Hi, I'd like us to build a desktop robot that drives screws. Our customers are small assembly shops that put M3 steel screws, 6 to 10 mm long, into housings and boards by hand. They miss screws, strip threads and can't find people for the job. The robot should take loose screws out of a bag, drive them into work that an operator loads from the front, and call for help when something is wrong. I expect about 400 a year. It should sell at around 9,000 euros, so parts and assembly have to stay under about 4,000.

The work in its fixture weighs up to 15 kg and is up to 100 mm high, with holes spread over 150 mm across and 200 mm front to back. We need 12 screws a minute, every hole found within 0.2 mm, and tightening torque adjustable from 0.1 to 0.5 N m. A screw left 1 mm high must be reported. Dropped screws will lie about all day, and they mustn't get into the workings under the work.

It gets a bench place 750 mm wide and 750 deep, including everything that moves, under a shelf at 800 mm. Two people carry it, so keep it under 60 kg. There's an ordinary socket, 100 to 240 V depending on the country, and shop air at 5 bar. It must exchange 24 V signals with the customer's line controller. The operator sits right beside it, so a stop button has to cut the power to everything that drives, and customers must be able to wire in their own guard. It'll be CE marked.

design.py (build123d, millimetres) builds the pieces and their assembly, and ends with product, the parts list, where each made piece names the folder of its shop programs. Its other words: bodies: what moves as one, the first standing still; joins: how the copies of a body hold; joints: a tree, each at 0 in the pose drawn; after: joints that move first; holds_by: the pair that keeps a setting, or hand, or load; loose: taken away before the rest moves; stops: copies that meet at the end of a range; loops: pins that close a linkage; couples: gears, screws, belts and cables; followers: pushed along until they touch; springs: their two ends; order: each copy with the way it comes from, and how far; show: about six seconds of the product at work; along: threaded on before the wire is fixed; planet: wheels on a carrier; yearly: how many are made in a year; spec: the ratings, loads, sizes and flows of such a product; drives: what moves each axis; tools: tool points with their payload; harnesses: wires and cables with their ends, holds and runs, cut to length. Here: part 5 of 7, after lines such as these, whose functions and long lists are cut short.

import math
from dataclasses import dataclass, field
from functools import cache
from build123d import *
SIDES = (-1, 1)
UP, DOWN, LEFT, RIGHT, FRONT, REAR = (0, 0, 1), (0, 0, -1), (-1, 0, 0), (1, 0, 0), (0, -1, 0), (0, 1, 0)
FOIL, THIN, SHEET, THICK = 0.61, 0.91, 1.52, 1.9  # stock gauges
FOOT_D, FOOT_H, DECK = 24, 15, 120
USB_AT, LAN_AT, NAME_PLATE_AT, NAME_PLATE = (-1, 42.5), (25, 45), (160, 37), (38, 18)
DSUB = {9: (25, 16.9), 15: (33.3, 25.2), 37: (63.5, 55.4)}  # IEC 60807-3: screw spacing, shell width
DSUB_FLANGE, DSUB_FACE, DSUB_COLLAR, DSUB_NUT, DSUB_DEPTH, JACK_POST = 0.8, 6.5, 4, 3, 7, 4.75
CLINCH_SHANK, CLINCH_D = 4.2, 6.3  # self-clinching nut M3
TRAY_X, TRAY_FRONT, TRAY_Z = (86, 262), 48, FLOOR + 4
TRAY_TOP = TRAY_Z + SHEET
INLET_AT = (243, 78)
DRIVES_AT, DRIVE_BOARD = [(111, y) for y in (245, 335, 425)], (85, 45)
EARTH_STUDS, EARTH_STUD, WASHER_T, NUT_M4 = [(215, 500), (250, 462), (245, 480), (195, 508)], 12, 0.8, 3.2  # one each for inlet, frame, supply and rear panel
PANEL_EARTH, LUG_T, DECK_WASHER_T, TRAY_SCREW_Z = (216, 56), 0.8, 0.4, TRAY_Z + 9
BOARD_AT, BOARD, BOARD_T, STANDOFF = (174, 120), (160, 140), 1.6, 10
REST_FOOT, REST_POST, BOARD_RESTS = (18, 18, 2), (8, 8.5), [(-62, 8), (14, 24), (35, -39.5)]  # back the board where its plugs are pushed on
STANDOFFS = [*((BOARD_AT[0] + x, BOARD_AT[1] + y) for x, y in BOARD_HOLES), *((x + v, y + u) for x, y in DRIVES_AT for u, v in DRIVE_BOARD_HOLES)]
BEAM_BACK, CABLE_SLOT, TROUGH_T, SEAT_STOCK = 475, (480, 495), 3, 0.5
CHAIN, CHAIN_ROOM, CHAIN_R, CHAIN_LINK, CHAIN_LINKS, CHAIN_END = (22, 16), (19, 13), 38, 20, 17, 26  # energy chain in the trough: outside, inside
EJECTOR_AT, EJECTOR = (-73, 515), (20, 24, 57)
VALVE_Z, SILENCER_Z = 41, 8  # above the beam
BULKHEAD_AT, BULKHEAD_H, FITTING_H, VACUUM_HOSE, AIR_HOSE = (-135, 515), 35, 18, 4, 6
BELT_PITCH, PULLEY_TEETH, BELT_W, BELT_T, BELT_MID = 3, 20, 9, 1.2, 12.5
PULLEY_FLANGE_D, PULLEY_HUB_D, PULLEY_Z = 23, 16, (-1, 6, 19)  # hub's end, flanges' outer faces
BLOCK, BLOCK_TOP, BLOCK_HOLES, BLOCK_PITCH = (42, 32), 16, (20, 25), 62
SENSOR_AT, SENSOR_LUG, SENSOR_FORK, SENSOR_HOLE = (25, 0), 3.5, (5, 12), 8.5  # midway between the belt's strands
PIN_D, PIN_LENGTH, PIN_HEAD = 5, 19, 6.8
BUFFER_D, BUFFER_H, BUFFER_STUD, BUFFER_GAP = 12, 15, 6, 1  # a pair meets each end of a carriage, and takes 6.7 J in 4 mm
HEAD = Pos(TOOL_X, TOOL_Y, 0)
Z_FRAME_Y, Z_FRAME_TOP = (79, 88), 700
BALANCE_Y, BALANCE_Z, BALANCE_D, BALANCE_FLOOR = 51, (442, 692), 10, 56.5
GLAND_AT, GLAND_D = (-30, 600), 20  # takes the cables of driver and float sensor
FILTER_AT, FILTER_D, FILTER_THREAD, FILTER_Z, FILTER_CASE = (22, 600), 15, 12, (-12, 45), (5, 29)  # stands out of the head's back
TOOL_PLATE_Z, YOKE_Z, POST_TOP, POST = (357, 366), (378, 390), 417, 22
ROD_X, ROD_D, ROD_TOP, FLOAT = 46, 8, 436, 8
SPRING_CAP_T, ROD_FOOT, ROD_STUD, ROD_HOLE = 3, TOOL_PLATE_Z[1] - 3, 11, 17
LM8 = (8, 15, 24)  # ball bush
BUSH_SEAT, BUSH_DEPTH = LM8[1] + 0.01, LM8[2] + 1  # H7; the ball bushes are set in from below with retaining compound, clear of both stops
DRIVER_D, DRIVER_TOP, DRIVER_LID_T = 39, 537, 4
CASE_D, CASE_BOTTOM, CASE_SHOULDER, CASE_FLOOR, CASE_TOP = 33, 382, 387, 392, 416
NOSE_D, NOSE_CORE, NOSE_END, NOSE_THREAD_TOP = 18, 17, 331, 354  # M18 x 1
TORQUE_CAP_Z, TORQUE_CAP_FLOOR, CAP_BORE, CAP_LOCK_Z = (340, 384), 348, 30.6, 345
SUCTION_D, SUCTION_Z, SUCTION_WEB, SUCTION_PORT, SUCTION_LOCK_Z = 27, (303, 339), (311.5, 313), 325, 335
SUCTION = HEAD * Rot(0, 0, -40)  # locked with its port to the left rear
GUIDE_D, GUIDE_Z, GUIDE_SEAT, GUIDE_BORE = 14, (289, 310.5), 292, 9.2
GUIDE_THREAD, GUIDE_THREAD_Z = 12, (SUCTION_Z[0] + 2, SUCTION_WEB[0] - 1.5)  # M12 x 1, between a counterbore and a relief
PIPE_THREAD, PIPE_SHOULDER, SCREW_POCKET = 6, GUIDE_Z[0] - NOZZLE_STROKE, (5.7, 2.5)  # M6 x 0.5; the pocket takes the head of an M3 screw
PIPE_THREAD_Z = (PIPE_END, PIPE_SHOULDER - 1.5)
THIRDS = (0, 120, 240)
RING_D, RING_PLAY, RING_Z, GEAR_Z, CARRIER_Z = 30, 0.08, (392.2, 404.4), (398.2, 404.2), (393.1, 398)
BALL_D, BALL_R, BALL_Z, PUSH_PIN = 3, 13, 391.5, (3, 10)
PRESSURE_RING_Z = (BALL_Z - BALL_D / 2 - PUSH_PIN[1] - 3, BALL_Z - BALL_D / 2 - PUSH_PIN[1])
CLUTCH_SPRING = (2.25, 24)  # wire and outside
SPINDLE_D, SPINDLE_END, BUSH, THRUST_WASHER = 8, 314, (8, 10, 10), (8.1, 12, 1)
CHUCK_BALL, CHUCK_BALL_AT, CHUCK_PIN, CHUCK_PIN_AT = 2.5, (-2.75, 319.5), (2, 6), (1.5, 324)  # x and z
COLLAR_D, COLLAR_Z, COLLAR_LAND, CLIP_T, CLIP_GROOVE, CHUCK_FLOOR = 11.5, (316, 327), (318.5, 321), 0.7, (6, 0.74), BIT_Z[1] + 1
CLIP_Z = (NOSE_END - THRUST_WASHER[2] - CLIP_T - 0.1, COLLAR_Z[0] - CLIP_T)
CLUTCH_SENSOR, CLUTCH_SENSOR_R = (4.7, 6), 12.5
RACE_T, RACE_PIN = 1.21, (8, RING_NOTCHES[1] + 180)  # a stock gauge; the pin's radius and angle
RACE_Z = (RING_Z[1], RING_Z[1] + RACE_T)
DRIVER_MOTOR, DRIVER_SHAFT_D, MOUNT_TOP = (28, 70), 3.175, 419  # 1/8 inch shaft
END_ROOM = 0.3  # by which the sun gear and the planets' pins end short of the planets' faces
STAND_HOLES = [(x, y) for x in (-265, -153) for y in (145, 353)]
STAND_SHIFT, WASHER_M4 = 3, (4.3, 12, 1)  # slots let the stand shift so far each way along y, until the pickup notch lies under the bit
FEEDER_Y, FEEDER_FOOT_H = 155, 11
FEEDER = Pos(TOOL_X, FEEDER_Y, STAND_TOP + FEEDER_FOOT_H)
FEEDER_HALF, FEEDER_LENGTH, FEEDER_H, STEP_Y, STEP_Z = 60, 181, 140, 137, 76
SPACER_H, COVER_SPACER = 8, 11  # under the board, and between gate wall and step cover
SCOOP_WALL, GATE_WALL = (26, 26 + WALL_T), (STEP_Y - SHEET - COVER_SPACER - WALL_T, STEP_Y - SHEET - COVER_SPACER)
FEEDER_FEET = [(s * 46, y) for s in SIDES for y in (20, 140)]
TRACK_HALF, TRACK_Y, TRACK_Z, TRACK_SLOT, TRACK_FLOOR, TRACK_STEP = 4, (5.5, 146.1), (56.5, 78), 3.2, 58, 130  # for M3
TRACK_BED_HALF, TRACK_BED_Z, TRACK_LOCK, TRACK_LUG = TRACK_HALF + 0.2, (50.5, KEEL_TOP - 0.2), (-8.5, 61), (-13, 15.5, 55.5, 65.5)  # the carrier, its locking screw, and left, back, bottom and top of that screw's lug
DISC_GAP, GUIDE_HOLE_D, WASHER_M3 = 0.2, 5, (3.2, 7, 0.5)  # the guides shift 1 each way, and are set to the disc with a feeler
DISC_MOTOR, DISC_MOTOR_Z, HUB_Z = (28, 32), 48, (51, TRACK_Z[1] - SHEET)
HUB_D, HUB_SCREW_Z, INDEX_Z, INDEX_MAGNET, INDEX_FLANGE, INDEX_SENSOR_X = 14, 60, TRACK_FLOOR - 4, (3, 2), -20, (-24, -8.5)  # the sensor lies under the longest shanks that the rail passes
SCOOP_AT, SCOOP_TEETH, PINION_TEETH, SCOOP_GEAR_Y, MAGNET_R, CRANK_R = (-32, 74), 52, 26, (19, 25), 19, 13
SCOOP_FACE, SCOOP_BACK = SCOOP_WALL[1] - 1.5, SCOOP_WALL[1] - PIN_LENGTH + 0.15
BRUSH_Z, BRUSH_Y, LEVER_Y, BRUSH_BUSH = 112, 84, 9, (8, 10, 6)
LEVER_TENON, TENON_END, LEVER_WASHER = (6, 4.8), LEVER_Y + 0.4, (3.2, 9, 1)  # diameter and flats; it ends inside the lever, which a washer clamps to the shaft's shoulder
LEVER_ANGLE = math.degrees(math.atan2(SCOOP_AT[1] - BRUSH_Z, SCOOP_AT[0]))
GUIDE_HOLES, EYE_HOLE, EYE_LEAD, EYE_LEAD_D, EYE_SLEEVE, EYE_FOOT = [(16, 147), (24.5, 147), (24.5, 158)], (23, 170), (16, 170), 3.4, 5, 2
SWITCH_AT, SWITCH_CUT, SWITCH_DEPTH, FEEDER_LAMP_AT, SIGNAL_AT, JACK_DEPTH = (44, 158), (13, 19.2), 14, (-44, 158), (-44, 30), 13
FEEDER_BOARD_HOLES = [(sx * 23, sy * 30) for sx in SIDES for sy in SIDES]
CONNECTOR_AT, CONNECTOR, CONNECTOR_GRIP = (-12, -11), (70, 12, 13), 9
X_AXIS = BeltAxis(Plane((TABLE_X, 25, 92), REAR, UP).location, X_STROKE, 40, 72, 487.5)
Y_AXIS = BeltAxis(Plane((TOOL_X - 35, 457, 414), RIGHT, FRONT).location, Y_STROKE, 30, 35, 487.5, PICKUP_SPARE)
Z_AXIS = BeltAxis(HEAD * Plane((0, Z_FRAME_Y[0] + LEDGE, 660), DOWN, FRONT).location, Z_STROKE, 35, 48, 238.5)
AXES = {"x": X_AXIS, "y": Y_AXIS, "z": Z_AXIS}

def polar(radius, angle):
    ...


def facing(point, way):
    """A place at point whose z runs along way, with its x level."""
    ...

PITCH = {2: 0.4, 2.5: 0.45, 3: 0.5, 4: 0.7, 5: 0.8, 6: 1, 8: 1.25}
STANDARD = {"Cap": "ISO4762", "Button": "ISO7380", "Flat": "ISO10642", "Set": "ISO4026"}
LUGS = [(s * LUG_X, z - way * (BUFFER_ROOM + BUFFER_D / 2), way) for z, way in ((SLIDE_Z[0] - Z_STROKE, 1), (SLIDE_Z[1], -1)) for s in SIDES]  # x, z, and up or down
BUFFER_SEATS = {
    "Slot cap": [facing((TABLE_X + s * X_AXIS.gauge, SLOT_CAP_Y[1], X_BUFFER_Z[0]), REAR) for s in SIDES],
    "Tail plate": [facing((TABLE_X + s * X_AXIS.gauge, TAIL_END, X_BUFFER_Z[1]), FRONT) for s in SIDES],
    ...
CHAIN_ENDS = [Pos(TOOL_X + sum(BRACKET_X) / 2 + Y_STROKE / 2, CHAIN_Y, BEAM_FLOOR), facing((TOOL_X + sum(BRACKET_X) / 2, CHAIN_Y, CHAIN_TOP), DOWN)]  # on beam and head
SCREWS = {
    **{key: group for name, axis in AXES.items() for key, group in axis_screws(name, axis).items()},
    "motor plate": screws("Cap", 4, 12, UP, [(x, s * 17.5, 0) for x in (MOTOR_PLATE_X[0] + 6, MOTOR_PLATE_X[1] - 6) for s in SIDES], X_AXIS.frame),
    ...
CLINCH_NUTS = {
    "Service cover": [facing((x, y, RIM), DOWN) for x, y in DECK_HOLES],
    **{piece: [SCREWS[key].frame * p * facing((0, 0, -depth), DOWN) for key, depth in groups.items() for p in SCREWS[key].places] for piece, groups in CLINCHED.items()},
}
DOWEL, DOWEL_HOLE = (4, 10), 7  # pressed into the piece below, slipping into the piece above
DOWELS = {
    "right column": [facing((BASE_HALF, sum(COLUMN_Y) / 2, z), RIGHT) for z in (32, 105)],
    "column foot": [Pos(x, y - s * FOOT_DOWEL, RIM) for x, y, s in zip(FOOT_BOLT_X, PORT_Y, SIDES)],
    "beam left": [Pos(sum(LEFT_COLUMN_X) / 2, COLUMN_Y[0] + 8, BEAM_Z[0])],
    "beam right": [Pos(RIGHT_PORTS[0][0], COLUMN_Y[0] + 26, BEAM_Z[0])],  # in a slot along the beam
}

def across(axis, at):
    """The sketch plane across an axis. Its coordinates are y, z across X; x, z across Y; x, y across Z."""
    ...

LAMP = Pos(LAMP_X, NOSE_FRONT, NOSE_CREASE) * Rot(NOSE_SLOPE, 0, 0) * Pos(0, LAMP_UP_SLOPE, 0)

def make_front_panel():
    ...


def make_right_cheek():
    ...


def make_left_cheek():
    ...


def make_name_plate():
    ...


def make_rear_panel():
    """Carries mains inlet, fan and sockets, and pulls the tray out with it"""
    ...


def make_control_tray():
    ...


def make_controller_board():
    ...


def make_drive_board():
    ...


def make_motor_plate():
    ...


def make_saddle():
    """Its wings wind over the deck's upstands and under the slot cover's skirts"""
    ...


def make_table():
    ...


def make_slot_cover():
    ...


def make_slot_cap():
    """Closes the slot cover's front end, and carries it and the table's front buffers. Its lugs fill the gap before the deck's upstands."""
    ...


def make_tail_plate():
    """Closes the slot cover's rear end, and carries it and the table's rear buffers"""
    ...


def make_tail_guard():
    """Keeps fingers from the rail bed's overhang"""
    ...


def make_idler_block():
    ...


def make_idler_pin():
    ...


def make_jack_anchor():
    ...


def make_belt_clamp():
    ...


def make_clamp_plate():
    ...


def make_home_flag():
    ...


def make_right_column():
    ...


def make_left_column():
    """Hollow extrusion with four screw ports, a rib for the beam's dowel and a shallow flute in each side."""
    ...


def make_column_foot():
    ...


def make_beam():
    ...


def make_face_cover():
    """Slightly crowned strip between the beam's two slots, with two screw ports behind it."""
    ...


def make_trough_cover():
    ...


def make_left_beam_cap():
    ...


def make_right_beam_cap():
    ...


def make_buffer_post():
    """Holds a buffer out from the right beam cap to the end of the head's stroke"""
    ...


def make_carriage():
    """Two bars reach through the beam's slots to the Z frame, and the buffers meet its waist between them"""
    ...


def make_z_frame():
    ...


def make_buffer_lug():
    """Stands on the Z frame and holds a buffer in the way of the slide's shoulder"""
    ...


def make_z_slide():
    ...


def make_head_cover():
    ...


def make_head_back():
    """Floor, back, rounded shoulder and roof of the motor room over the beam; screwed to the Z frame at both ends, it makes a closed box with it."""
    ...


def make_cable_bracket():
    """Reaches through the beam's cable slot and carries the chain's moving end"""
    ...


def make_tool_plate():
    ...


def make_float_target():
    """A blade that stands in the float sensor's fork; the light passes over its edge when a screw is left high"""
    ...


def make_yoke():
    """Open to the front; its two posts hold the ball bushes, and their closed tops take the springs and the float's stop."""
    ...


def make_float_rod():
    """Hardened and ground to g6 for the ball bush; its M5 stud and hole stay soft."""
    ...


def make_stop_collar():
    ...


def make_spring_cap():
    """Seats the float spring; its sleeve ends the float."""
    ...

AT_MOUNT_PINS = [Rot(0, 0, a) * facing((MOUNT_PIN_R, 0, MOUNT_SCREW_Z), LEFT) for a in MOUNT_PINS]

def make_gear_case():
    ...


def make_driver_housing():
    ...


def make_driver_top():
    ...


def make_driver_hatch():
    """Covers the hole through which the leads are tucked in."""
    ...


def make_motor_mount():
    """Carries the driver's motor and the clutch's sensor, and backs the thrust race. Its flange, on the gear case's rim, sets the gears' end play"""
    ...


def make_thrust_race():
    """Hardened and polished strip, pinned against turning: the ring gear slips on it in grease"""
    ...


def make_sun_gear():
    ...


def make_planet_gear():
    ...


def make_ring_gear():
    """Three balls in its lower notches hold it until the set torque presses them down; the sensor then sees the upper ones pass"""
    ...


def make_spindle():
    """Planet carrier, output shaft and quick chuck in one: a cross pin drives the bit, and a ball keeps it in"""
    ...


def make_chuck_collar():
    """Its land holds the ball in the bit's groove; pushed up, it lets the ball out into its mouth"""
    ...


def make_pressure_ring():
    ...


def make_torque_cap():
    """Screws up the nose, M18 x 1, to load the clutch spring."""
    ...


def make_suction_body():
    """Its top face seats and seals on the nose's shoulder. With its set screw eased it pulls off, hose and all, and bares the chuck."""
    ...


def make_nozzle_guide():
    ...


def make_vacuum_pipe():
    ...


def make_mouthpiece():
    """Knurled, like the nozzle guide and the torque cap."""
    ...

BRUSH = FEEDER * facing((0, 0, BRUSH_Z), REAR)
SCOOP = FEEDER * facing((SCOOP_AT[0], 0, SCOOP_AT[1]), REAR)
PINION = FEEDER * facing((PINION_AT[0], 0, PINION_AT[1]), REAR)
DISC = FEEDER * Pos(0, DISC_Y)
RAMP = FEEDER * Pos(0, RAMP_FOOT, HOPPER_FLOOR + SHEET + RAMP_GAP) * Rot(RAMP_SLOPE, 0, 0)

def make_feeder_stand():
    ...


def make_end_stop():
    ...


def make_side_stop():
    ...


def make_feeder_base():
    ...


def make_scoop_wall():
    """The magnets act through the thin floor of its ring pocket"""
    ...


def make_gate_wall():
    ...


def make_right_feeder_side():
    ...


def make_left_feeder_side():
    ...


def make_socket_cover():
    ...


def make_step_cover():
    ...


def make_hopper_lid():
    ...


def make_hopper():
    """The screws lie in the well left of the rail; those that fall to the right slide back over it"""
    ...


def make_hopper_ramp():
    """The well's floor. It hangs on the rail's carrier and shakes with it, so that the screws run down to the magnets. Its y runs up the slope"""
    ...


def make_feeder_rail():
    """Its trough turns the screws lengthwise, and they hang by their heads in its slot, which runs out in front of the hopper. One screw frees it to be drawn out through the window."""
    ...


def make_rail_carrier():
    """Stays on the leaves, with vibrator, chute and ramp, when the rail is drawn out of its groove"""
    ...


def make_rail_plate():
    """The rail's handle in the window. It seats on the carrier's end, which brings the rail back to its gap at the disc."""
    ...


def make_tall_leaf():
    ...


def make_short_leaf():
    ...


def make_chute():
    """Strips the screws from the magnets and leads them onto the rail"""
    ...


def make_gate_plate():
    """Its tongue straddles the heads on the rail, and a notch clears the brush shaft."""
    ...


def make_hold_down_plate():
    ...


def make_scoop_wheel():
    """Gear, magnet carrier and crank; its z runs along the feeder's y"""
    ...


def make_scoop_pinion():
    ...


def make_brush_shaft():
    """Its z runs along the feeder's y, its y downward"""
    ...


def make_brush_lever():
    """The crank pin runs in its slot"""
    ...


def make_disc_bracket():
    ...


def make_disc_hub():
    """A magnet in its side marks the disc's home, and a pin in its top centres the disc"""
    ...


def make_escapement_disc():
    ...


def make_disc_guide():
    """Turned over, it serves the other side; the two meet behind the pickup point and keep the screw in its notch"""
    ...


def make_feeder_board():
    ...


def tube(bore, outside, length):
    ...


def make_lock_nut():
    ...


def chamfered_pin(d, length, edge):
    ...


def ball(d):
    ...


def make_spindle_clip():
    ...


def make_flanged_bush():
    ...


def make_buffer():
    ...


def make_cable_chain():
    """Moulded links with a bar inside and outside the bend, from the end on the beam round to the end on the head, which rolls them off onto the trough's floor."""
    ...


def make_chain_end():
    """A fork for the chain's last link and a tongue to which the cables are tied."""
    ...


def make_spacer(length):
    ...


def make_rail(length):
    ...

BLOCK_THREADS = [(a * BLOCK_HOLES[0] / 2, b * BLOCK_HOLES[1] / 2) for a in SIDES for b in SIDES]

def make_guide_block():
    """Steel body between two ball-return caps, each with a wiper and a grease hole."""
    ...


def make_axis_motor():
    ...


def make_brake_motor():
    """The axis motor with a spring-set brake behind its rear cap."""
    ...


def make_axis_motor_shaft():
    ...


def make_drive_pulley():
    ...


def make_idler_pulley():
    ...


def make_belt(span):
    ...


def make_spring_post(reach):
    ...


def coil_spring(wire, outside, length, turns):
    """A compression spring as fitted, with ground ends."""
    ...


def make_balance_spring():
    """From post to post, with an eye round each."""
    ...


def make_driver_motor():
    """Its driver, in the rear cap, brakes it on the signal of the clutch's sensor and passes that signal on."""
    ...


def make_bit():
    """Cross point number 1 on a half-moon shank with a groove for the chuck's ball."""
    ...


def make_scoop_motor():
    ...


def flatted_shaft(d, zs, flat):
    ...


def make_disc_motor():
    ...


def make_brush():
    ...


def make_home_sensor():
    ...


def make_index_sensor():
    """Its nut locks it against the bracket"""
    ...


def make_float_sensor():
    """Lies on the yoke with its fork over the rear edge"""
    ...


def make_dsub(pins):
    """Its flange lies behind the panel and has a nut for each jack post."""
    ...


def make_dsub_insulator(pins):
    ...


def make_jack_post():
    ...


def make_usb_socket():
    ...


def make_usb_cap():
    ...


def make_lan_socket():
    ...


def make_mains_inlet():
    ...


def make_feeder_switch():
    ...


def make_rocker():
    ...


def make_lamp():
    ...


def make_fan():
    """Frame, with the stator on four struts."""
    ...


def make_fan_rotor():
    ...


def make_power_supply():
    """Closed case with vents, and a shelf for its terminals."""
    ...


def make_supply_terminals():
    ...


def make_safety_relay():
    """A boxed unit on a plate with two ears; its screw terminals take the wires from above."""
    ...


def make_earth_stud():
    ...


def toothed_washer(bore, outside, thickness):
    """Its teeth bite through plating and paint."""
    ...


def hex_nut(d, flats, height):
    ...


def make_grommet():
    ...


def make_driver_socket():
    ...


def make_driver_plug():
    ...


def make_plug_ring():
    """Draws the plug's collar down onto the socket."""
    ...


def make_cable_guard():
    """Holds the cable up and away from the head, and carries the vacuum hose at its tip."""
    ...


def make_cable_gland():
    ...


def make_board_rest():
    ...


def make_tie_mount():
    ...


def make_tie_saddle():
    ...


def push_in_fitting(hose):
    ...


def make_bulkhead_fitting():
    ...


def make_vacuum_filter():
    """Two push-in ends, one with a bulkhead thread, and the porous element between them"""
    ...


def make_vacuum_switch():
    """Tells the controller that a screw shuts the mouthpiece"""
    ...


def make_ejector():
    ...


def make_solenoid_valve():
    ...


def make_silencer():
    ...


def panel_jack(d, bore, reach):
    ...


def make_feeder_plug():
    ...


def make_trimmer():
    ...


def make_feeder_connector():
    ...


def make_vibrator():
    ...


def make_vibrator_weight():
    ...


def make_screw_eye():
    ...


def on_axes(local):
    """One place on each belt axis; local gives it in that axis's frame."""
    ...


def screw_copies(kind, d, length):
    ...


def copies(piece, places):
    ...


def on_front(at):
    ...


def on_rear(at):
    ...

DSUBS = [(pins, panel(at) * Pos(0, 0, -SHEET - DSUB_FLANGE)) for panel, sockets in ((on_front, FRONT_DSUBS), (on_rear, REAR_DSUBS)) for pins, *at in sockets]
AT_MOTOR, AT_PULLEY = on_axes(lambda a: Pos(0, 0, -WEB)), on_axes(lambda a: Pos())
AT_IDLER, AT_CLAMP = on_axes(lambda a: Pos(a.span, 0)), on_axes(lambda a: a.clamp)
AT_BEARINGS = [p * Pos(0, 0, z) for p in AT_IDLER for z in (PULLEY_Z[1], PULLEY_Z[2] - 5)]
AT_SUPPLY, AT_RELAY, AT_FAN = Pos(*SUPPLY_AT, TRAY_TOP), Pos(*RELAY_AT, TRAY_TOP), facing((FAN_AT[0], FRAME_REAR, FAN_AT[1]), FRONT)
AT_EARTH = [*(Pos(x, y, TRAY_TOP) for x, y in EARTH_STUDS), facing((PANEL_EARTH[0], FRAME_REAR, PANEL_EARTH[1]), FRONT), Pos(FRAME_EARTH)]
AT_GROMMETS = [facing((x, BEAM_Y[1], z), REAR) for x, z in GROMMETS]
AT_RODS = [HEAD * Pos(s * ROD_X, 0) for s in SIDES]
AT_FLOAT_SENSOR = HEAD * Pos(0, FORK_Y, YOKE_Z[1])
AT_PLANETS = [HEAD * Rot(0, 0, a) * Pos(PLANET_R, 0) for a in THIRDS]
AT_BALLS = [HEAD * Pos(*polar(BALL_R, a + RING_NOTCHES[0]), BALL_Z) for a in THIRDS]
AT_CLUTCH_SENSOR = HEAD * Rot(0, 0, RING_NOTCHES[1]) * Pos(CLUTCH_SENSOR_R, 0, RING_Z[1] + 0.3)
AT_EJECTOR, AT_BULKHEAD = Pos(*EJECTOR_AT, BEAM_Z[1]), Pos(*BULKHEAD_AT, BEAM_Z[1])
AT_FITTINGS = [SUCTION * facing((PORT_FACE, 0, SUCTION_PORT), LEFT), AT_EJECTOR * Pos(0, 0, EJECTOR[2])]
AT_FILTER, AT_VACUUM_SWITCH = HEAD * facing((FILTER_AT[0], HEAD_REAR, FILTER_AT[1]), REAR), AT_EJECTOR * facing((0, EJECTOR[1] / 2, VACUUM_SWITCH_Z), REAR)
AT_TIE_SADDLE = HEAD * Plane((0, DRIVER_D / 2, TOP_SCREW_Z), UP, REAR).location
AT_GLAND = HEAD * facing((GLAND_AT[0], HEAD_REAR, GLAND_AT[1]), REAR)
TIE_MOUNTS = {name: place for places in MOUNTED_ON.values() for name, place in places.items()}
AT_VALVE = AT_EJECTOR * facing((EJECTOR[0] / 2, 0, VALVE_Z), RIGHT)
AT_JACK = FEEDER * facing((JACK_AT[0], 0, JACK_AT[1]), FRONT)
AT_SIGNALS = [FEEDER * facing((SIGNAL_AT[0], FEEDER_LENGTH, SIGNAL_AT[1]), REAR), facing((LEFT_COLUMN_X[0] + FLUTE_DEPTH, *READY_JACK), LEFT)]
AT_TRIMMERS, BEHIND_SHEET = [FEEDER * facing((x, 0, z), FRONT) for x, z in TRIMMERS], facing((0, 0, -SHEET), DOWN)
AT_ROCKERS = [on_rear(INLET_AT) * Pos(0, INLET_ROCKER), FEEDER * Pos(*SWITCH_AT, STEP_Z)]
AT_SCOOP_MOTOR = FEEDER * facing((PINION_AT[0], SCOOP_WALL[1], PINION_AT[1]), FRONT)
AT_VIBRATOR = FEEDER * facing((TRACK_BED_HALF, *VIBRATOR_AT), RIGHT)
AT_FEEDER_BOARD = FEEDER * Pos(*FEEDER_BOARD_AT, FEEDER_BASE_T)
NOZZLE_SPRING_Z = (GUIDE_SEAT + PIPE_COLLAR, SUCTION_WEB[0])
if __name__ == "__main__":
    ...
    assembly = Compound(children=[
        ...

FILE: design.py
        *copies(chamfered_pin(*DOWEL, 0.4), [p * Pos(0, 0, -DOWEL[1] / 2) for places in DOWELS.values() for p in places]),  # Dowel
        make_front_panel(),  # Front panel-1
        make_left_cheek(),  # Left cheek-1
        make_right_cheek(),  # Right cheek-1
        on_front(NAME_PLATE_AT) * make_name_plate(),  # Name plate-1
        *copies(make_lamp(), [LAMP, FEEDER * Pos(*FEEDER_LAMP_AT, STEP_Z)]),  # Lamp
        on_front(USB_AT) * make_usb_socket(),  # USB socket-1
        on_front(USB_AT) * make_usb_cap(),  # USB dust cap-1
        on_front(LAN_AT) * make_lan_socket(),  # LAN socket-1
        *copies(make_dsub(9), [p for pins, p in DSUBS if pins == 9]),  # Socket 9 way
        *copies(make_dsub(15), [p for pins, p in DSUBS if pins == 15]),  # Socket 15 way
        *copies(make_dsub(37), [p for pins, p in DSUBS if pins == 37]),  # Socket 37 way
        *copies(make_dsub_insulator(9), [p for pins, p in DSUBS if pins == 9]),  # Insulator 9 way
        *copies(make_dsub_insulator(15), [p for pins, p in DSUBS if pins == 15]),  # Insulator 15 way
        *copies(make_dsub_insulator(37), [p for pins, p in DSUBS if pins == 37]),  # Insulator 37 way
        *copies(make_jack_post(), [p * Pos(s * DSUB[pins][0] / 2, 0, DSUB_FLANGE + SHEET) for pins, p in DSUBS for s in SIDES]),  # Jack post
        make_rear_panel(),  # Rear panel-1
        make_control_tray(),  # Control tray-1
        on_rear(INLET_AT) * make_mains_inlet(),  # Mains inlet-1
        AT_ROCKERS[0] * make_rocker(),  # Mains rocker-1
        AT_FAN * make_fan(),  # Fan-1
        AT_FAN * make_fan_rotor(),  # Fan rotor-1
        AT_SUPPLY * make_power_supply(),  # Power supply-1
        AT_SUPPLY * make_supply_terminals(),  # Supply terminals-1
        *copies(make_drive_board(), [Pos(x, y, TRAY_Z + STANDOFF) * Rot(0, 0, 90) for x, y in DRIVES_AT]),  # Drive board
        AT_RELAY * make_safety_relay(),  # Safety relay-1
        *copies(make_earth_stud(), [p * Pos(0, 0, -SHEET) for p in AT_EARTH[:-1]]),  # Earth stud
        *copies(toothed_washer(4.3, 8, WASHER_T), AT_EARTH),  # Earth lock washer
        *copies(hex_nut(4, 7, NUT_M4), [p * Pos(0, 0, WASHER_T + LUG_T) for p in AT_EARTH[:-1]]),  # Earth nut
        *copies(tube(3, CLINCH_SHANK, STANDOFF), [Pos(x, y, TRAY_Z) for x, y in STANDOFFS]),  # Standoff
        *copies(make_board_rest(), [Pos(*BOARD_AT, TRAY_TOP) * Pos(at) for at in BOARD_RESTS]),  # Board rest
        Pos(*BOARD_AT, TRAY_Z + STANDOFF) * make_controller_board(),  # Controller board-1
        X_AXIS.frame * make_motor_plate(),  # Motor plate-1
        make_saddle(),  # Saddle-1
        make_table(),  # Table-1
        make_slot_cover(),  # Slot cover-1
        make_slot_cap(),  # Slot cap-1
        make_tail_plate(),  # Tail plate-1
        make_tail_guard(),  # Tail guard-1
        *copies(make_rail(X_AXIS.rail_length), X_AXIS.places(X_AXIS.rails) + Y_AXIS.places(Y_AXIS.rails)),  # Long rail
        *copies(make_rail(Z_AXIS.rail_length), Z_AXIS.places(Z_AXIS.rails)),  # Short rail
        *copies(make_guide_block(), [p for a in AXES.values() for p in a.places(a.blocks)]),  # Guide block
        *copies(make_buffer(), [p for places in BUFFER_SEATS.values() for p in places]),  # Buffer
        *copies(make_buffer_post(), BUFFER_SEATS["Buffer post"]),  # Buffer post
        *copies(make_buffer_lug(), [HEAD * Pos(x, 0, z) for x, z, _ in LUGS]),  # Buffer lug
        *copies(make_axis_motor(), AT_MOTOR[:2]),  # Axis motor
        *copies(make_axis_motor_shaft(), AT_MOTOR[:2]),  # Axis motor shaft
        AT_MOTOR[2] * make_brake_motor(),  # Brake motor-1
        AT_MOTOR[2] * make_axis_motor_shaft(),  # Brake motor shaft-1
        *copies(make_drive_pulley(), AT_PULLEY),  # Drive pulley
        *copies(make_idler_pulley(), [p * Rot(0, 0, 180 / PULLEY_TEETH) for p in AT_IDLER]),  # Idler pulley
        *copies(tube(5, 6.9, 5), AT_BEARINGS),  # Bearing inner ring
        *copies(tube(7.3, 11, 5), AT_BEARINGS),  # Bearing outer ring
        *copies(tube(5.1, PIN_HEAD, 3), [p * Pos(0, 0, PULLEY_Z[1] + 5) for p in AT_IDLER]),  # Bearing spacer
        *copies(make_idler_block(), AT_IDLER),  # Idler block
        *copies(make_idler_pin(), [*AT_IDLER, SCOOP * facing((0, 0, SCOOP_WALL[1]), DOWN)]),  # Idler pin
        *copies(make_jack_anchor(), AT_IDLER),  # Jack anchor
        *copies(make_belt(X_AXIS.span), AT_PULLEY[:2]),  # Long belt
        AT_PULLEY[2] * make_belt(Z_AXIS.span),  # Short belt-1
        *copies(make_belt_clamp(), AT_CLAMP),  # Belt clamp
        *copies(make_clamp_plate(), AT_CLAMP),  # Clamp plate
        *copies(make_home_flag(), AT_CLAMP),  # Home flag
        *copies(make_home_sensor(), on_axes(lambda a: Pos(SENSOR_AT))),  # Home sensor
        make_right_column(),  # Right column-1
        make_left_column(),  # Left column-1
        make_column_foot(),  # Column foot-1
        make_beam(),  # Beam-1
        make_face_cover(),  # Face cover-1
        make_trough_cover(),  # Trough cover-1
        *copies(make_grommet(), AT_GROMMETS),  # Grommet
        make_cable_chain(),  # Cable chain-1
        *copies(make_chain_end(), CHAIN_ENDS),  # Chain end
        make_left_beam_cap(),  # Left beam cap-1
        make_right_beam_cap(),  # Right beam cap-1
        AT_EJECTOR * make_ejector(),  # Ejector-1
        AT_VALVE * make_solenoid_valve(),  # Solenoid valve-1
        AT_EJECTOR * facing((EJECTOR[0] / 2, 0, SILENCER_Z), RIGHT) * make_silencer(),  # Silencer-1
        AT_EJECTOR * facing((0, EJECTOR[1] / 2, VALVE_Z), REAR) * push_in_fitting(AIR_HOSE),  # Air fitting-1
        *copies(push_in_fitting(VACUUM_HOSE), AT_FITTINGS),  # Vacuum fitting
        AT_FILTER * make_vacuum_filter(),  # Vacuum filter-1
        AT_FILTER * Pos(0, 0, FILTER_CASE[0]) * tube(FILTER_D - 2, FILTER_D, FILTER_CASE[1] - FILTER_CASE[0]),  # Filter case-1
        AT_FILTER * BEHIND_SHEET * hex_nut(FILTER_THREAD, 16, 6),  # Filter nut-1
        AT_VACUUM_SWITCH * make_vacuum_switch(),  # Vacuum switch-1
        AT_BULKHEAD * make_bulkhead_fitting(),  # Bulkhead fitting-1
        *copies(hex_nut(12, 16, 6), [AT_BULKHEAD, AT_BULKHEAD * facing((0, 0, -TROUGH_T), DOWN)]),  # Bulkhead nut
        HEAD * make_carriage(),  # Carriage-1
        HEAD * make_z_frame(),  # Z frame-1
        HEAD * make_z_slide(),  # Z slide-1
        HEAD * make_head_cover(),  # Head cover-1
        HEAD * make_head_back(),  # Head back-1
        HEAD * make_cable_bracket(),  # Cable bracket-1
        *copies(make_tie_mount(), TIE_MOUNTS.values()),  # Tie mount
        AT_GLAND * make_cable_gland(),  # Cable gland-1
        AT_GLAND * BEHIND_SHEET * hex_nut(GLAND_D, 24, 6),  # Gland nut-1
        *copies(make_spring_post(Z_FRAME_Y[0] - BALANCE_Y), [HEAD * facing((s * Z_AXIS.gauge, Z_FRAME_Y[0], BALANCE_Z[1]), FRONT) for s in SIDES]),  # Long spring post
        *copies(make_spring_post(BALANCE_FLOOR - BALANCE_Y), [HEAD * facing((s * Z_AXIS.gauge, BALANCE_FLOOR, BALANCE_Z[0]), FRONT) for s in SIDES]),  # Short spring post
        *copies(make_balance_spring(), [HEAD * Pos(s * Z_AXIS.gauge, BALANCE_Y, BALANCE_Z[0]) for s in SIDES]),  # Balance spring
        HEAD * make_tool_plate(),  # Tool plate-1
        HEAD * make_float_target(),  # Float target-1
        HEAD * make_yoke(),  # Yoke-1
        *copies(make_float_rod(), AT_RODS),  # Float rod
        *copies(make_stop_collar(), AT_RODS),  # Stop collar
        *copies(make_spring_cap(), AT_RODS),  # Spring cap
        *copies(tube(*LM8), [p * Pos(0, 0, YOKE_Z[0] + BUSH_DEPTH - LM8[2]) for p in AT_RODS]),  # Ball bush
        *copies(coil_spring(1.2, 14, ROD_TOP - POST_TOP, 6), [p * Pos(0, 0, POST_TOP) for p in AT_RODS]),  # Float spring
        *copies(make_lock_nut(), [p * Pos(0, 0, ROD_TOP + SPRING_CAP_T) for p in AT_RODS]),  # Lock nut
        AT_FLOAT_SENSOR * make_float_sensor(),  # Float sensor-1
        HEAD * make_gear_case(),  # Gear case-1
        HEAD * make_driver_housing(),  # Driver housing-1
        HEAD * make_driver_top(),  # Driver top-1
        HEAD * make_driver_hatch(),  # Driver hatch-1
        AT_TIE_SADDLE * make_tie_saddle(),  # Tie saddle-1
        HEAD * Pos(0, 0, DRIVER_TOP) * make_driver_socket(),  # Driver socket-1
        HEAD * make_driver_plug(),  # Driver plug-1
        HEAD * make_plug_ring(),  # Plug ring-1
        HEAD * make_cable_guard(),  # Cable guard-1
        HEAD * make_motor_mount(),  # Motor mount-1
        *copies(chamfered_pin(*CHUCK_PIN, 0.2), [HEAD * p for p in AT_MOUNT_PINS]),  # Mount pin
        HEAD * make_thrust_race(),  # Thrust race-1
        HEAD * Pos(*polar(*RACE_PIN), RACE_Z[0] + 0.2) * chamfered_pin(*CHUCK_PIN, 0.2),  # Race pin-1
        AT_CLUTCH_SENSOR * chamfered_pin(*CLUTCH_SENSOR, 0.2),  # Clutch sensor-1
        HEAD * Pos(0, 0, MOUNT_TOP) * make_driver_motor(),  # Driver motor-1
        HEAD * Pos(0, 0, GEAR_Z[0] + END_ROOM) * chamfered_pin(DRIVER_SHAFT_D, 75.4, 0.2),  # Driver motor shaft-1
        HEAD * make_sun_gear(),  # Sun gear-1
        *copies(make_planet_gear(), AT_PLANETS),  # Planet gear
        HEAD * make_ring_gear(),  # Ring gear-1
        HEAD * make_spindle(),  # Spindle-1
        *copies(chamfered_pin(*PUSH_PIN, 0.3), [p * Pos(0, 0, GEAR_Z[1] - END_ROOM - PUSH_PIN[1]) for p in AT_PLANETS]),  # Planet pin
        *copies(chamfered_pin(*PUSH_PIN, 0.3), [p * Pos(0, 0, -BALL_D / 2 - PUSH_PIN[1]) for p in AT_BALLS]),  # Push pin
        *copies(ball(BALL_D), AT_BALLS),  # Clutch ball
        HEAD * make_pressure_ring(),  # Pressure ring-1
        HEAD * Pos(0, 0, TORQUE_CAP_FLOOR) * coil_spring(*CLUTCH_SPRING, PRESSURE_RING_Z[0] - TORQUE_CAP_FLOOR, 5),  # Clutch spring-1
        HEAD * make_torque_cap(),  # Torque cap-1
        HEAD * Pos(0, 0, CASE_FLOOR) * make_flanged_bush(),  # Flanged bush-1
        HEAD * Pos(0, 0, NOSE_END) * tube(*BUSH),  # Plain bush-1
        HEAD * Pos(0, 0, CLIP_Z[0] + CLIP_T) * tube(*THRUST_WASHER),  # Thrust washer-1
        *copies(make_spindle_clip(), [HEAD * Pos(0, 0, z) for z in CLIP_Z]),  # Spindle clip
        HEAD * facing((CHUCK_PIN_AT[0], -CHUCK_PIN[1] / 2, CHUCK_PIN_AT[1]), REAR) * chamfered_pin(*CHUCK_PIN, 0.2),  # Chuck pin-1
        HEAD * Pos(CHUCK_BALL_AT[0], 0, CHUCK_BALL_AT[1]) * ball(CHUCK_BALL),  # Chuck ball-1
        HEAD * make_chuck_collar(),  # Chuck collar-1
        HEAD * Pos(0, 0, COLLAR_LAND[1]) * coil_spring(0.5, 9.5, CLIP_Z[0] - COLLAR_LAND[1], 5),  # Chuck spring-1
        HEAD * make_bit(),  # Bit-1
        SUCTION * make_suction_body(),  # Suction body-1
        HEAD * make_nozzle_guide(),  # Nozzle guide-1
        HEAD * make_vacuum_pipe(),  # Vacuum pipe-1
        HEAD * make_mouthpiece(),  # Mouthpiece-1
        HEAD * Pos(0, 0, NOZZLE_SPRING_Z[0]) * coil_spring(0.6, 8.5, NOZZLE_SPRING_Z[1] - NOZZLE_SPRING_Z[0], 8),  # Nozzle spring-1
        make_feeder_stand(),  # Feeder stand-1
        *copies(tube(*WASHER_M4), [Pos(x, y, DECK + THICK) for x, y in STAND_HOLES]),  # Stand washer
        FEEDER * make_end_stop(),  # End stop-1
        FEEDER * make_side_stop(),  # Side stop-1
        FEEDER * Pos(*CONNECTOR_AT, -FEEDER_FOOT_H) * make_feeder_connector(),  # Feeder connector-1
        *copies(tube(3.2, 14, FEEDER_FOOT_H), [FEEDER * Pos(x, y, -FEEDER_FOOT_H) for x, y in FEEDER_FEET]),  # Feeder foot
        FEEDER * make_feeder_base(),  # Feeder base-1
        FEEDER * make_scoop_wall(),  # Scoop wall-1
        FEEDER * make_gate_wall(),  # Gate wall-1
        *copies(tube(*BRUSH_BUSH), [BRUSH * Pos(0, 0, y) for y in (SCOOP_WALL[1] - BRUSH_BUSH[2], GATE_WALL[0])]),  # Brush bush
        FEEDER * make_left_feeder_side(),  # Left feeder side-1
        FEEDER * make_right_feeder_side(),  # Right feeder side-1
        FEEDER * make_socket_cover(),  # Socket cover-1
        FEEDER * make_step_cover(),  # Step cover-1
        FEEDER * make_hopper_lid(),  # Hopper lid-1
        FEEDER * make_hopper(),  # Hopper-1
        RAMP * make_hopper_ramp(),  # Hopper ramp-1
        FEEDER * make_feeder_rail(),  # Feeder rail-1
        FEEDER * make_rail_plate(),  # Rail plate-1
        FEEDER * make_rail_carrier(),  # Rail carrier-1
        FEEDER * make_tall_leaf(),  # Tall leaf-1
        FEEDER * make_short_leaf(),  # Short leaf-1
        FEEDER * Pos(TRACK_BED_HALF, 0) * make_vibrator(),  # Vibrator-1
        AT_VIBRATOR * make_vibrator_weight(),  # Vibrator weight-1
        FEEDER * make_chute(),  # Chute-1
        FEEDER * make_gate_plate(),  # Gate plate-1
        FEEDER * make_hold_down_plate(),  # Hold down plate-1
        AT_SCOOP_MOTOR * make_scoop_motor(),  # Scoop motor-1
        AT_SCOOP_MOTOR * flatted_shaft(4, (-14.9, 14), 1.5),  # Scoop motor shaft-1
        PINION * make_scoop_pinion(),  # Scoop pinion-1
        SCOOP * make_scoop_wheel(),  # Scoop wheel-1
        *copies(chamfered_pin(6, 3, 0.15), [SCOOP * Pos(*polar(MAGNET_R, a), SCOOP_FACE - 3) for a in THIRDS]),  # Magnet
        SCOOP * Pos(*polar(CRANK_R, -LEVER_ANGLE), LEVER_Y) * chamfered_pin(*PUSH_PIN, 0.3),  # Crank pin-1
        BRUSH * make_brush_shaft(),  # Brush shaft-1
        BRUSH * make_brush_lever(),  # Brush lever-1
        BRUSH * Pos(0, 0, LEVER_Y - LEVER_WASHER[2]) * tube(*LEVER_WASHER),  # Lever washer-1
        BRUSH * make_brush(),  # Brush-1
        FEEDER * make_disc_bracket(),  # Disc bracket-1
        DISC * Pos(0, 0, DISC_MOTOR_Z) * make_disc_motor(),  # Disc motor-1
        DISC * Pos(0, 0, DISC_MOTOR_Z) * flatted_shaft(5, (5.1 - DISC_MOTOR[1], 18), 2),  # Disc motor shaft-1
        DISC * make_disc_hub(),  # Disc hub-1

        DISC * facing((-HUB_D / 2, 0, INDEX_Z), RIGHT) * chamfered_pin(*INDEX_MAGNET, 0.15),  # Index magnet-1
        DISC * facing((INDEX_SENSOR_X[0], 0, INDEX_Z), RIGHT) * make_index_sensor(),  # Index sensor-1
        DISC * make_escapement_disc(),  # Escapement disc-1
        DISC * Pos(0, 0, TRACK_Z[1] - DOWEL[1]) * chamfered_pin(*DOWEL, 0.4),  # Disc pin-1
        *copies(make_disc_guide(), [FEEDER * Pos(0, 0, STEP_Z + SHEET / 2) * Rot(0, a, 0) for a in (180, 0)]),  # Disc guide
        *copies(tube(*WASHER_M3), [FEEDER * p * Pos(0, 0, -WASHER_M3[2]) for p in SCREWS["disc guides"].places]),  # Guide washer
        *copies(make_screw_eye(), [FEEDER * Pos(s * EYE_HOLE[0], EYE_HOLE[1], STEP_Z + SHEET) * Rot(0, 0, 90 - 90 * s) for s in SIDES]),  # Pickup sensor
        FEEDER * Pos(*SWITCH_AT, STEP_Z) * make_feeder_switch(),  # Feeder switch-1
        AT_ROCKERS[1] * make_rocker(),  # Feeder rocker-1
        AT_JACK * panel_jack(8, 5.5, 7.5),  # Feeder jack-1
        *copies(panel_jack(6, 3.6, 12.2), AT_SIGNALS),  # Signal jack
        AT_JACK * make_feeder_plug(),  # Feeder plug-1
        *copies(make_trimmer(), AT_TRIMMERS),  # Trimmer
        AT_JACK * BEHIND_SHEET * hex_nut(8, 13, 4),  # Jack nut-1
        *copies(hex_nut(6, 10, 3), [p * BEHIND_SHEET for p in (*AT_TRIMMERS, AT_SIGNALS[0])]),  # Panel nut
        *copies(make_spacer(COVER_SPACER), [FEEDER * p * Pos(0, 0, -SHEET - COVER_SPACER) for p in SCREWS["step top"].places]),  # Cover spacer
        *copies(make_spacer(SPACER_H), [AT_FEEDER_BOARD * Pos(h) for h in FEEDER_BOARD_HOLES]),  # Spacer
        AT_FEEDER_BOARD * Pos(0, 0, SPACER_H) * make_feeder_board(),  # Feeder board-1
        *screw_copies("Button", 3, 4),  # Button screw M3x4
        *screw_copies("Button", 3, 5),  # Button screw M3x5
        *screw_copies("Button", 3, 6),  # Button screw M3x6
        *screw_copies("Button", 3, 8),  # Button screw M3x8
        *screw_copies("Button", 3, 12),  # Button screw M3x12
        *screw_copies("Button", 4, 8),  # Button screw M4x8
        *screw_copies("Button", 4, 10),  # Button screw M4x10
        *screw_copies("Button", 4, 20),  # Button screw M4x20
        *screw_copies("Button", 4, 30),  # Button screw M4x30
        *screw_copies("Button", 6, 20),  # Button screw M6x20
        *screw_copies("Cap", 2, 8),  # Cap screw M2x8
        *screw_copies("Cap", 2.5, 4),  # Cap screw M2.5x4
        *screw_copies("Cap", 3, 8),  # Cap screw M3x8
        *screw_copies("Cap", 3, 10),  # Cap screw M3x10
        *screw_copies("Cap", 3, 12),  # Cap screw M3x12
        *screw_copies("Cap", 3, 14),  # Cap screw M3x14
        *screw_copies("Cap", 3, 16),  # Cap screw M3x16
        *screw_copies("Cap", 3, 20),  # Cap screw M3x20
        *screw_copies("Cap", 4, 10),  # Cap screw M4x10
        *screw_copies("Cap", 4, 12),  # Cap screw M4x12
        *screw_copies("Cap", 4, 16),  # Cap screw M4x16
        *screw_copies("Cap", 5, 20),  # Cap screw M5x20
        *screw_copies("Cap", 6, 20),  # Cap screw M6x20
        *screw_copies("Cap", 8, 40),  # Cap screw M8x40
        *screw_copies("Flat", 3, 6),  # Flat screw M3x6
        *screw_copies("Flat", 3, 8),  # Flat screw M3x8
        *screw_copies("Flat", 3, 10),  # Flat screw M3x10
        *screw_copies("Flat", 3, 16),  # Flat screw M3x16
        *screw_copies("Flat", 3, 20),  # Flat screw M3x20
        *screw_copies("Flat", 4, 25),  # Flat screw M4x25
        *screw_copies("Flat", 5, 20),  # Flat screw M5x20
        *screw_copies("Flat", 6, 25),  # Flat screw M6x25
        *screw_copies("Set", 3, 4),  # Set screw M3x4
        *screw_copies("Set", 3, 5),  # Set screw M3x5
        *screw_copies("Set", 3, 6),  # Set screw M3x6
        *screw_copies("Wafer", 3, 6),  # Wafer screw M3x6
        *screw_copies("Wafer", 3, 8),  # Wafer screw M3x8
    ])


# ---- Product
def made(material, finish, *names, **more):
    return {name: {"folder": name.lower().replace(" ", "_"), "material": material, "finish": finish, **more} for name in names}


def bought(name, finish, material=None, grams=None, *threads):
    entry = {"bought": name, "finish": finish, "material": material, "grams": grams, "threads": list(threads)}
    return {key: value for key, value in entry.items() if value}


def thread(male, d, zs, at=(0, 0), pitch=None, axis="Z"):
    ends = [tuple(across(axis, z).from_local_coords(at)) for z in zs]
    return {"male": male, "d": d, "pitch": pitch or PITCH[d], "from": ends[0], "to": ends[1]}


def some(name, first, last):
    return [f"{name}-{k}" for k in range(first, last + 1)]


def one(*names):
    return [f"{name}-1" for name in names]


def screw_names(*keys):
    names, count = {}, {}
    for key, group in SCREWS.items():
        first = count.get(group.piece, 0)
        count[group.piece] = first + len(group.places)
        names[key] = some(group.piece, first + 1, count[group.piece])
    return [name for key in keys for name in names[key]]


def tie_mounts(*names):
    return [f"Tie mount-{list(TIE_MOUNTS).index(name) + 1}" for name in names]


def clinch_nuts(piece):
    sheets = [name for name, places in CLINCH_NUTS.items() for _ in places]
    return [f"Clinch nut-{k}" for k, name in enumerate(sheets, 1) if name == piece]


def buffers(piece):
    carriers = [name for name, places in BUFFER_SEATS.items() for _ in places]
    return [f"Buffer-{k}" for k, name in enumerate(carriers, 1) if name == piece]


def dsub(pins, k):
    return [f"{piece} {pins} way-{k}" for piece in ("Socket", "Insulator")]


def put(names, way, travel):
    return {"put": [names] if isinstance(names, str) else names, "from": way, "travel": travel}


def fasten(*keys, clear=3, then=None):
    """The steps that put these groups of screws in, one for each way that they come from; then: the rest of their way out."""
    steps = []
    for key in keys:
        group, ways = SCREWS[key], {}
        for name, place in zip(screw_names(key), group.places):
            ways.setdefault(tuple(round(v, 6) for v in (group.frame * place).z_axis.direction), []).append(name)
        for way, names in ways.items():
            steps.append({"put": names, "path": [[v * (group.length + clear) for v in way], then]} if then else put(names, way, group.length + clear))
    return steps


def clinch(piece, side):
    """The steps that press a sheet's nuts in, one for each way that they face; they come in from this side, along its folds."""
    ways = {}
    for name, place in zip(clinch_nuts(piece), CLINCH_NUTS[piece]):
        ways.setdefault(tuple(round(4 * v) for v in place.z_axis.direction), []).append(name)
    return [{"put": names, "path": [lift, [600 * v for v in side]]} for lift, names in ways.items()]


def aside(name, first, steps, way, travel):
    return [{"group": name, "steps": [{"put": first}, *steps]}, put(f"@{name}", way, travel)]


def point(frame, *local):
    return tuple((frame * Pos(*local)).position)


ALU, PROFILE, ALU_SHEET = "aluminium 6061-T6", "aluminium 6063-T6", "aluminium 5052-H32"
STEEL_SHEET, STAINLESS, TURNING_STEEL = "steel DC01", "stainless steel 304", "free-cutting steel 11SMnPb30"
WHITE, ANODISED, NICKEL, BRIGHT_BRASS = "#f4f4f1 paint", "#b3aba1 anodised aluminium", "#8a8078 nickel", "#c4bb98 brass"
GUIDE, AXIS_MOTOR = "miniature linear guide 15", "five-phase stepper motor NEMA 23 x 56, 1.15 N m, 24 V 2.4 A"
BRAKE_MOTOR, CABLE_CHAIN = "five-phase stepper motor NEMA 23 x 80, 1.15 N m, 24 V 2.4 A, with power-off brake 1.3 N m", f"energy chain 13 x 19, radius {CHAIN_R}, {CHAIN_LINKS} links and two end brackets"
SPINDLE_MOTOR, SCOOP_MOTOR, INDEX_MOTOR = "brushless motor 28 x 70, 24 V 36 W, with driver", "gear motor 25 mm, 15 V 2 W, 60 rpm", "stepper motor 28 x 32, 0.05 N m, 0.6 A"
VIBRATOR, FAN_UNIT, POWER_SUPPLY = "vibration motor 15 V 1.5 W with bracket", "fan 50 x 15, 24 V 2 W", "power supply 100 to 240 V, 24 V 14 A 336 W"
INLET, SWITCH = "snap-in C14 inlet 250 V with switch, 4 A fuse and filter", "snap-in rocker switch 6 A"
PLUG, BULKHEAD, FILTER = "circular plug M16, 6 pins, with bend guard", "bulkhead push-in fitting 4 with nut", "bulkhead vacuum filter with nut, push-in 4, 5 micron"
PLATED = {g.piece for key, g in SCREWS.items() if key == "rods" or g.kind in ("Button", "Flat") and key not in ("feeder sides", "hopper")}
PIECES = {
    **made("aluminium A356", WHITE, "Base frame"),
    **made(STEEL_SHEET, WHITE, "Deck cover", "Service cover", "Rear panel", "Tail guard", "Head back", "Socket cover", "Step cover"),
    **made(STEEL_SHEET, "#14264a paint", "Front panel"),
    **made(ALU_SHEET, "#3c3d42 paint", "Left feeder side", "Right feeder side"),
    **made(STEEL_SHEET, "zinc steel", "Control tray", "Clamp plate", "Home flag", "Cable bracket", "Disc bracket", "Brush lever", "Float target"),
    **made(ALU, WHITE, "Left cheek", "Right cheek", "Tail plate"),
    **made("aluminium 7075-T6", WHITE, "Slot cap"),
    **made(ALU, "aluminium", "Motor plate", "Saddle", "Jack anchor", "Belt clamp", "Carriage", "Z frame", "Z slide", "Tool plate", "Yoke", "Motor mount",
           "Feeder base", "Scoop wall", "Gate wall", "Rail carrier", "Disc hub", "Buffer lug"),
    **made(ALU, "#b4b4b6 anodised aluminium", "Table"),
    **made(ALU, ANODISED, "Right column", "Column foot", "Left beam cap", "Right beam cap"),
    **made(ALU, NICKEL, "Driver housing", "Driver top", "Driver hatch"),
    **made(PROFILE, ANODISED, "Left column", "Beam", "Trough cover"),
    **made(PROFILE, "#bdbab6 anodised aluminium", "Face cover"),
    **made(PROFILE, "#e6e4de anodised aluminium", "Slot cover"),
    **made(ALU_SHEET, "aluminium", "Name plate"),
    **made("FR4", "green plastic", "Controller board", "Drive board", "Feeder board"),
    **made("ABS", "#eeedea plastic", "Head cover"),
    **made("acrylic", "#a9a6a2 plastic", "Hopper lid"),
    **made("acetal (POM)", "#5a564f plastic", "Stop collar"),
    **made("acetal (POM)", "white plastic", "Scoop wheel", "Scoop pinion"),
    **made("mild steel S235", "zinc steel", "Idler block"),
    **made(TURNING_STEEL, "blackened steel", "Idler pin", "Buffer post"),
    **made("spring steel", "steel", "Thrust race"),
    **made(TURNING_STEEL, NICKEL, "Spring cap"),
    **made("steel C45", "steel", "Float rod"),
    **made("steel C45", "blackened steel", "Pressure ring", "Chuck collar"),
    **made("alloy steel 42CrMo4", "steel", "Sun gear", "Ring gear", "Spindle"),
    **made("phosphor bronze", "bronze", "Planet gear"),
    **made(TURNING_STEEL, NICKEL, "Gear case", threads=[thread(True, NOSE_D, (SUCTION_Z[1], NOSE_THREAD_TOP), pitch=1)]),
    **made(ALU, NICKEL, "Torque cap", threads=[thread(False, NOSE_D, (TORQUE_CAP_Z[0], TORQUE_CAP_FLOOR), pitch=1)]),
    **made(ALU, NICKEL, "Suction body", threads=[thread(False, GUIDE_THREAD, GUIDE_THREAD_Z, pitch=1)]),
    **made("brass C360", "brass", "Nozzle guide", threads=[thread(True, GUIDE_THREAD, (GUIDE_THREAD_Z[0], GUIDE_Z[1]), pitch=1)]),
    **made("stainless steel 303", "stainless steel", "Vacuum pipe", threads=[thread(True, PIPE_THREAD, PIPE_THREAD_Z, pitch=0.5)]),
    **made("stainless steel 303", "stainless steel", "Mouthpiece", threads=[thread(False, PIPE_THREAD, PIPE_THREAD_Z, pitch=0.5)]),
    **made("stainless steel 303", "stainless steel", "Feeder rail", "Brush shaft"),
    **made(STAINLESS, "stainless steel", "Feeder stand", "End stop", "Side stop", "Hopper", "Hopper ramp", "Chute", "Rail plate", "Gate plate", "Hold down plate", "Escapement disc", "Disc guide"),
    **made("stainless spring steel 301", "stainless steel", "Tall leaf", "Short leaf", flexible=True),
    **{g.piece: {"bought": f"{STANDARD[g.kind]} M{g.d}x{g.length}", "finish": "zinc steel" if g.piece in PLATED else "blackened steel"} for g in SCREWS.values() if g.kind in STANDARD},
    **{f"Wafer screw M3x{length}": bought(f"ultra-low head screw M3 x {length}", finish, "steel", 0.5, thread(True, 3, (0, -length))) for length, finish in ((6, "zinc steel"), (8, WHITE))},
    **{name: bought("hardened pin ISO 8734 3 x 10", "steel", "steel", 0.55) for name in ("Planet pin", "Push pin")},  # ground to m6
    "Crank pin": bought("half-grooved pin ISO 8745 3 x 10", "steel", "steel", 0.55),
    **{name: {"bought": "BEARING 685"} for name in ("Bearing inner ring", "Bearing outer ring")},
    **{name: {"bought": "ISO2338 4x10"} for name in ("Dowel", "Disc pin")},
    "Guide washer": {"bought": "ISO7089 M3", "finish": "zinc steel"},
    "Stand washer": bought("large washer ISO 7093 4.3 x 12 x 1", "zinc steel", "steel", 0.8),
    "Lever washer": bought("heavy washer DIN 7349 3.2 x 9 x 1, 200 HV", "zinc steel", "steel", 0.4),
    "Clinch nut": {"bought": "CLINCH M3", "finish": "stainless steel"},  # the hardened grade, which also clinches into stainless sheet
    "Standoff": {"bought": f"STANDOFF M3x{STANDOFF}", "finish": "zinc steel"},
    "Jack nut": {"bought": "ISO4035 M8x0.5", "finish": "zinc steel"},
    "Panel nut": {"bought": "ISO4035 M6x0.5", "finish": "zinc steel"},
    "Deck lock washer": bought("toothed lock washer DIN 6797 A 3.2", "zinc steel", "steel", 0.05),
    "Earth stud": {"bought": f"STUD M4x{EARTH_STUD}", "finish": "zinc steel"},
    "Earth nut": {"bought": "ISO4032 M4", "finish": "zinc steel"},
    "Earth lock washer": bought("toothed lock washer DIN 6797 A 4.3", "zinc steel", "steel", 0.2),
    "Grommet": bought("rubber grommet 3 x 6 x 3", "black rubber", "rubber", 0.4),
    "Lock nut": {"bought": "ISO7040 M5", "finish": "zinc steel"},
    "Clutch ball": {"bought": "BALL 3"},
    "Chuck ball": {"bought": "BALL 2.5"},
    **{name: bought("hardened pin ISO 8734 2 x 6", "steel", "steel", 0.15) for name in ("Chuck pin", "Race pin", "Mount pin")},
    "Index magnet": {"bought": "MAGNET 3x2"},
    "Set screw M3x6": bought("brass-tipped set screw M3 x 6", "blackened steel", "steel", 0.3, thread(True, 3, (0, -6))),
    "Spindle clip": {"bought": "DIN6799 6"},
    "Magnet": {"bought": "MAGNET 6x3"},
    "Rubber foot": bought("rubber foot 24 x 15 with M6 stud", "black rubber", "rubber", 14, thread(True, 6, (0, -8))),
    "Buffer": bought("polyurethane buffer 12 x 15, 95 Shore A, with M4 stud", "black rubber", "rubber", 4, thread(True, 4, (0, -BUFFER_STUD))),
    "Cable chain": {**bought(CABLE_CHAIN, "black plastic", "PA6", 35), "flexible": True},
    "Chain end": bought(CABLE_CHAIN, "black plastic", "PA6", 2),
    "Feeder foot": bought("rubber foot 14 x 11 with steel sleeve", "black rubber", "rubber", 3),
    **{name: bought(f"hexagon spacer M3 x {length}, male and female", "brass", "brass", length / 4, thread(True, 3, (0, -5)), thread(False, 3, (length, length - 5.5)))
       for name, length in (("Spacer", SPACER_H), ("Cover spacer", COVER_SPACER))},
    "Long rail": bought(GUIDE, "blackened steel", "steel", 540),
    "Short rail": bought(GUIDE, "blackened steel", "steel", 275),
    "Guide block": bought(GUIDE, "steel", "steel", 60, *(thread(False, 3, (BLOCK_TOP, BLOCK_TOP - 4.5), at) for at in BLOCK_THREADS)),
    "Axis motor": bought(AXIS_MOTOR, "black paint", "steel", 762),
    "Axis motor shaft": bought(AXIS_MOTOR, "steel", "steel", 28),
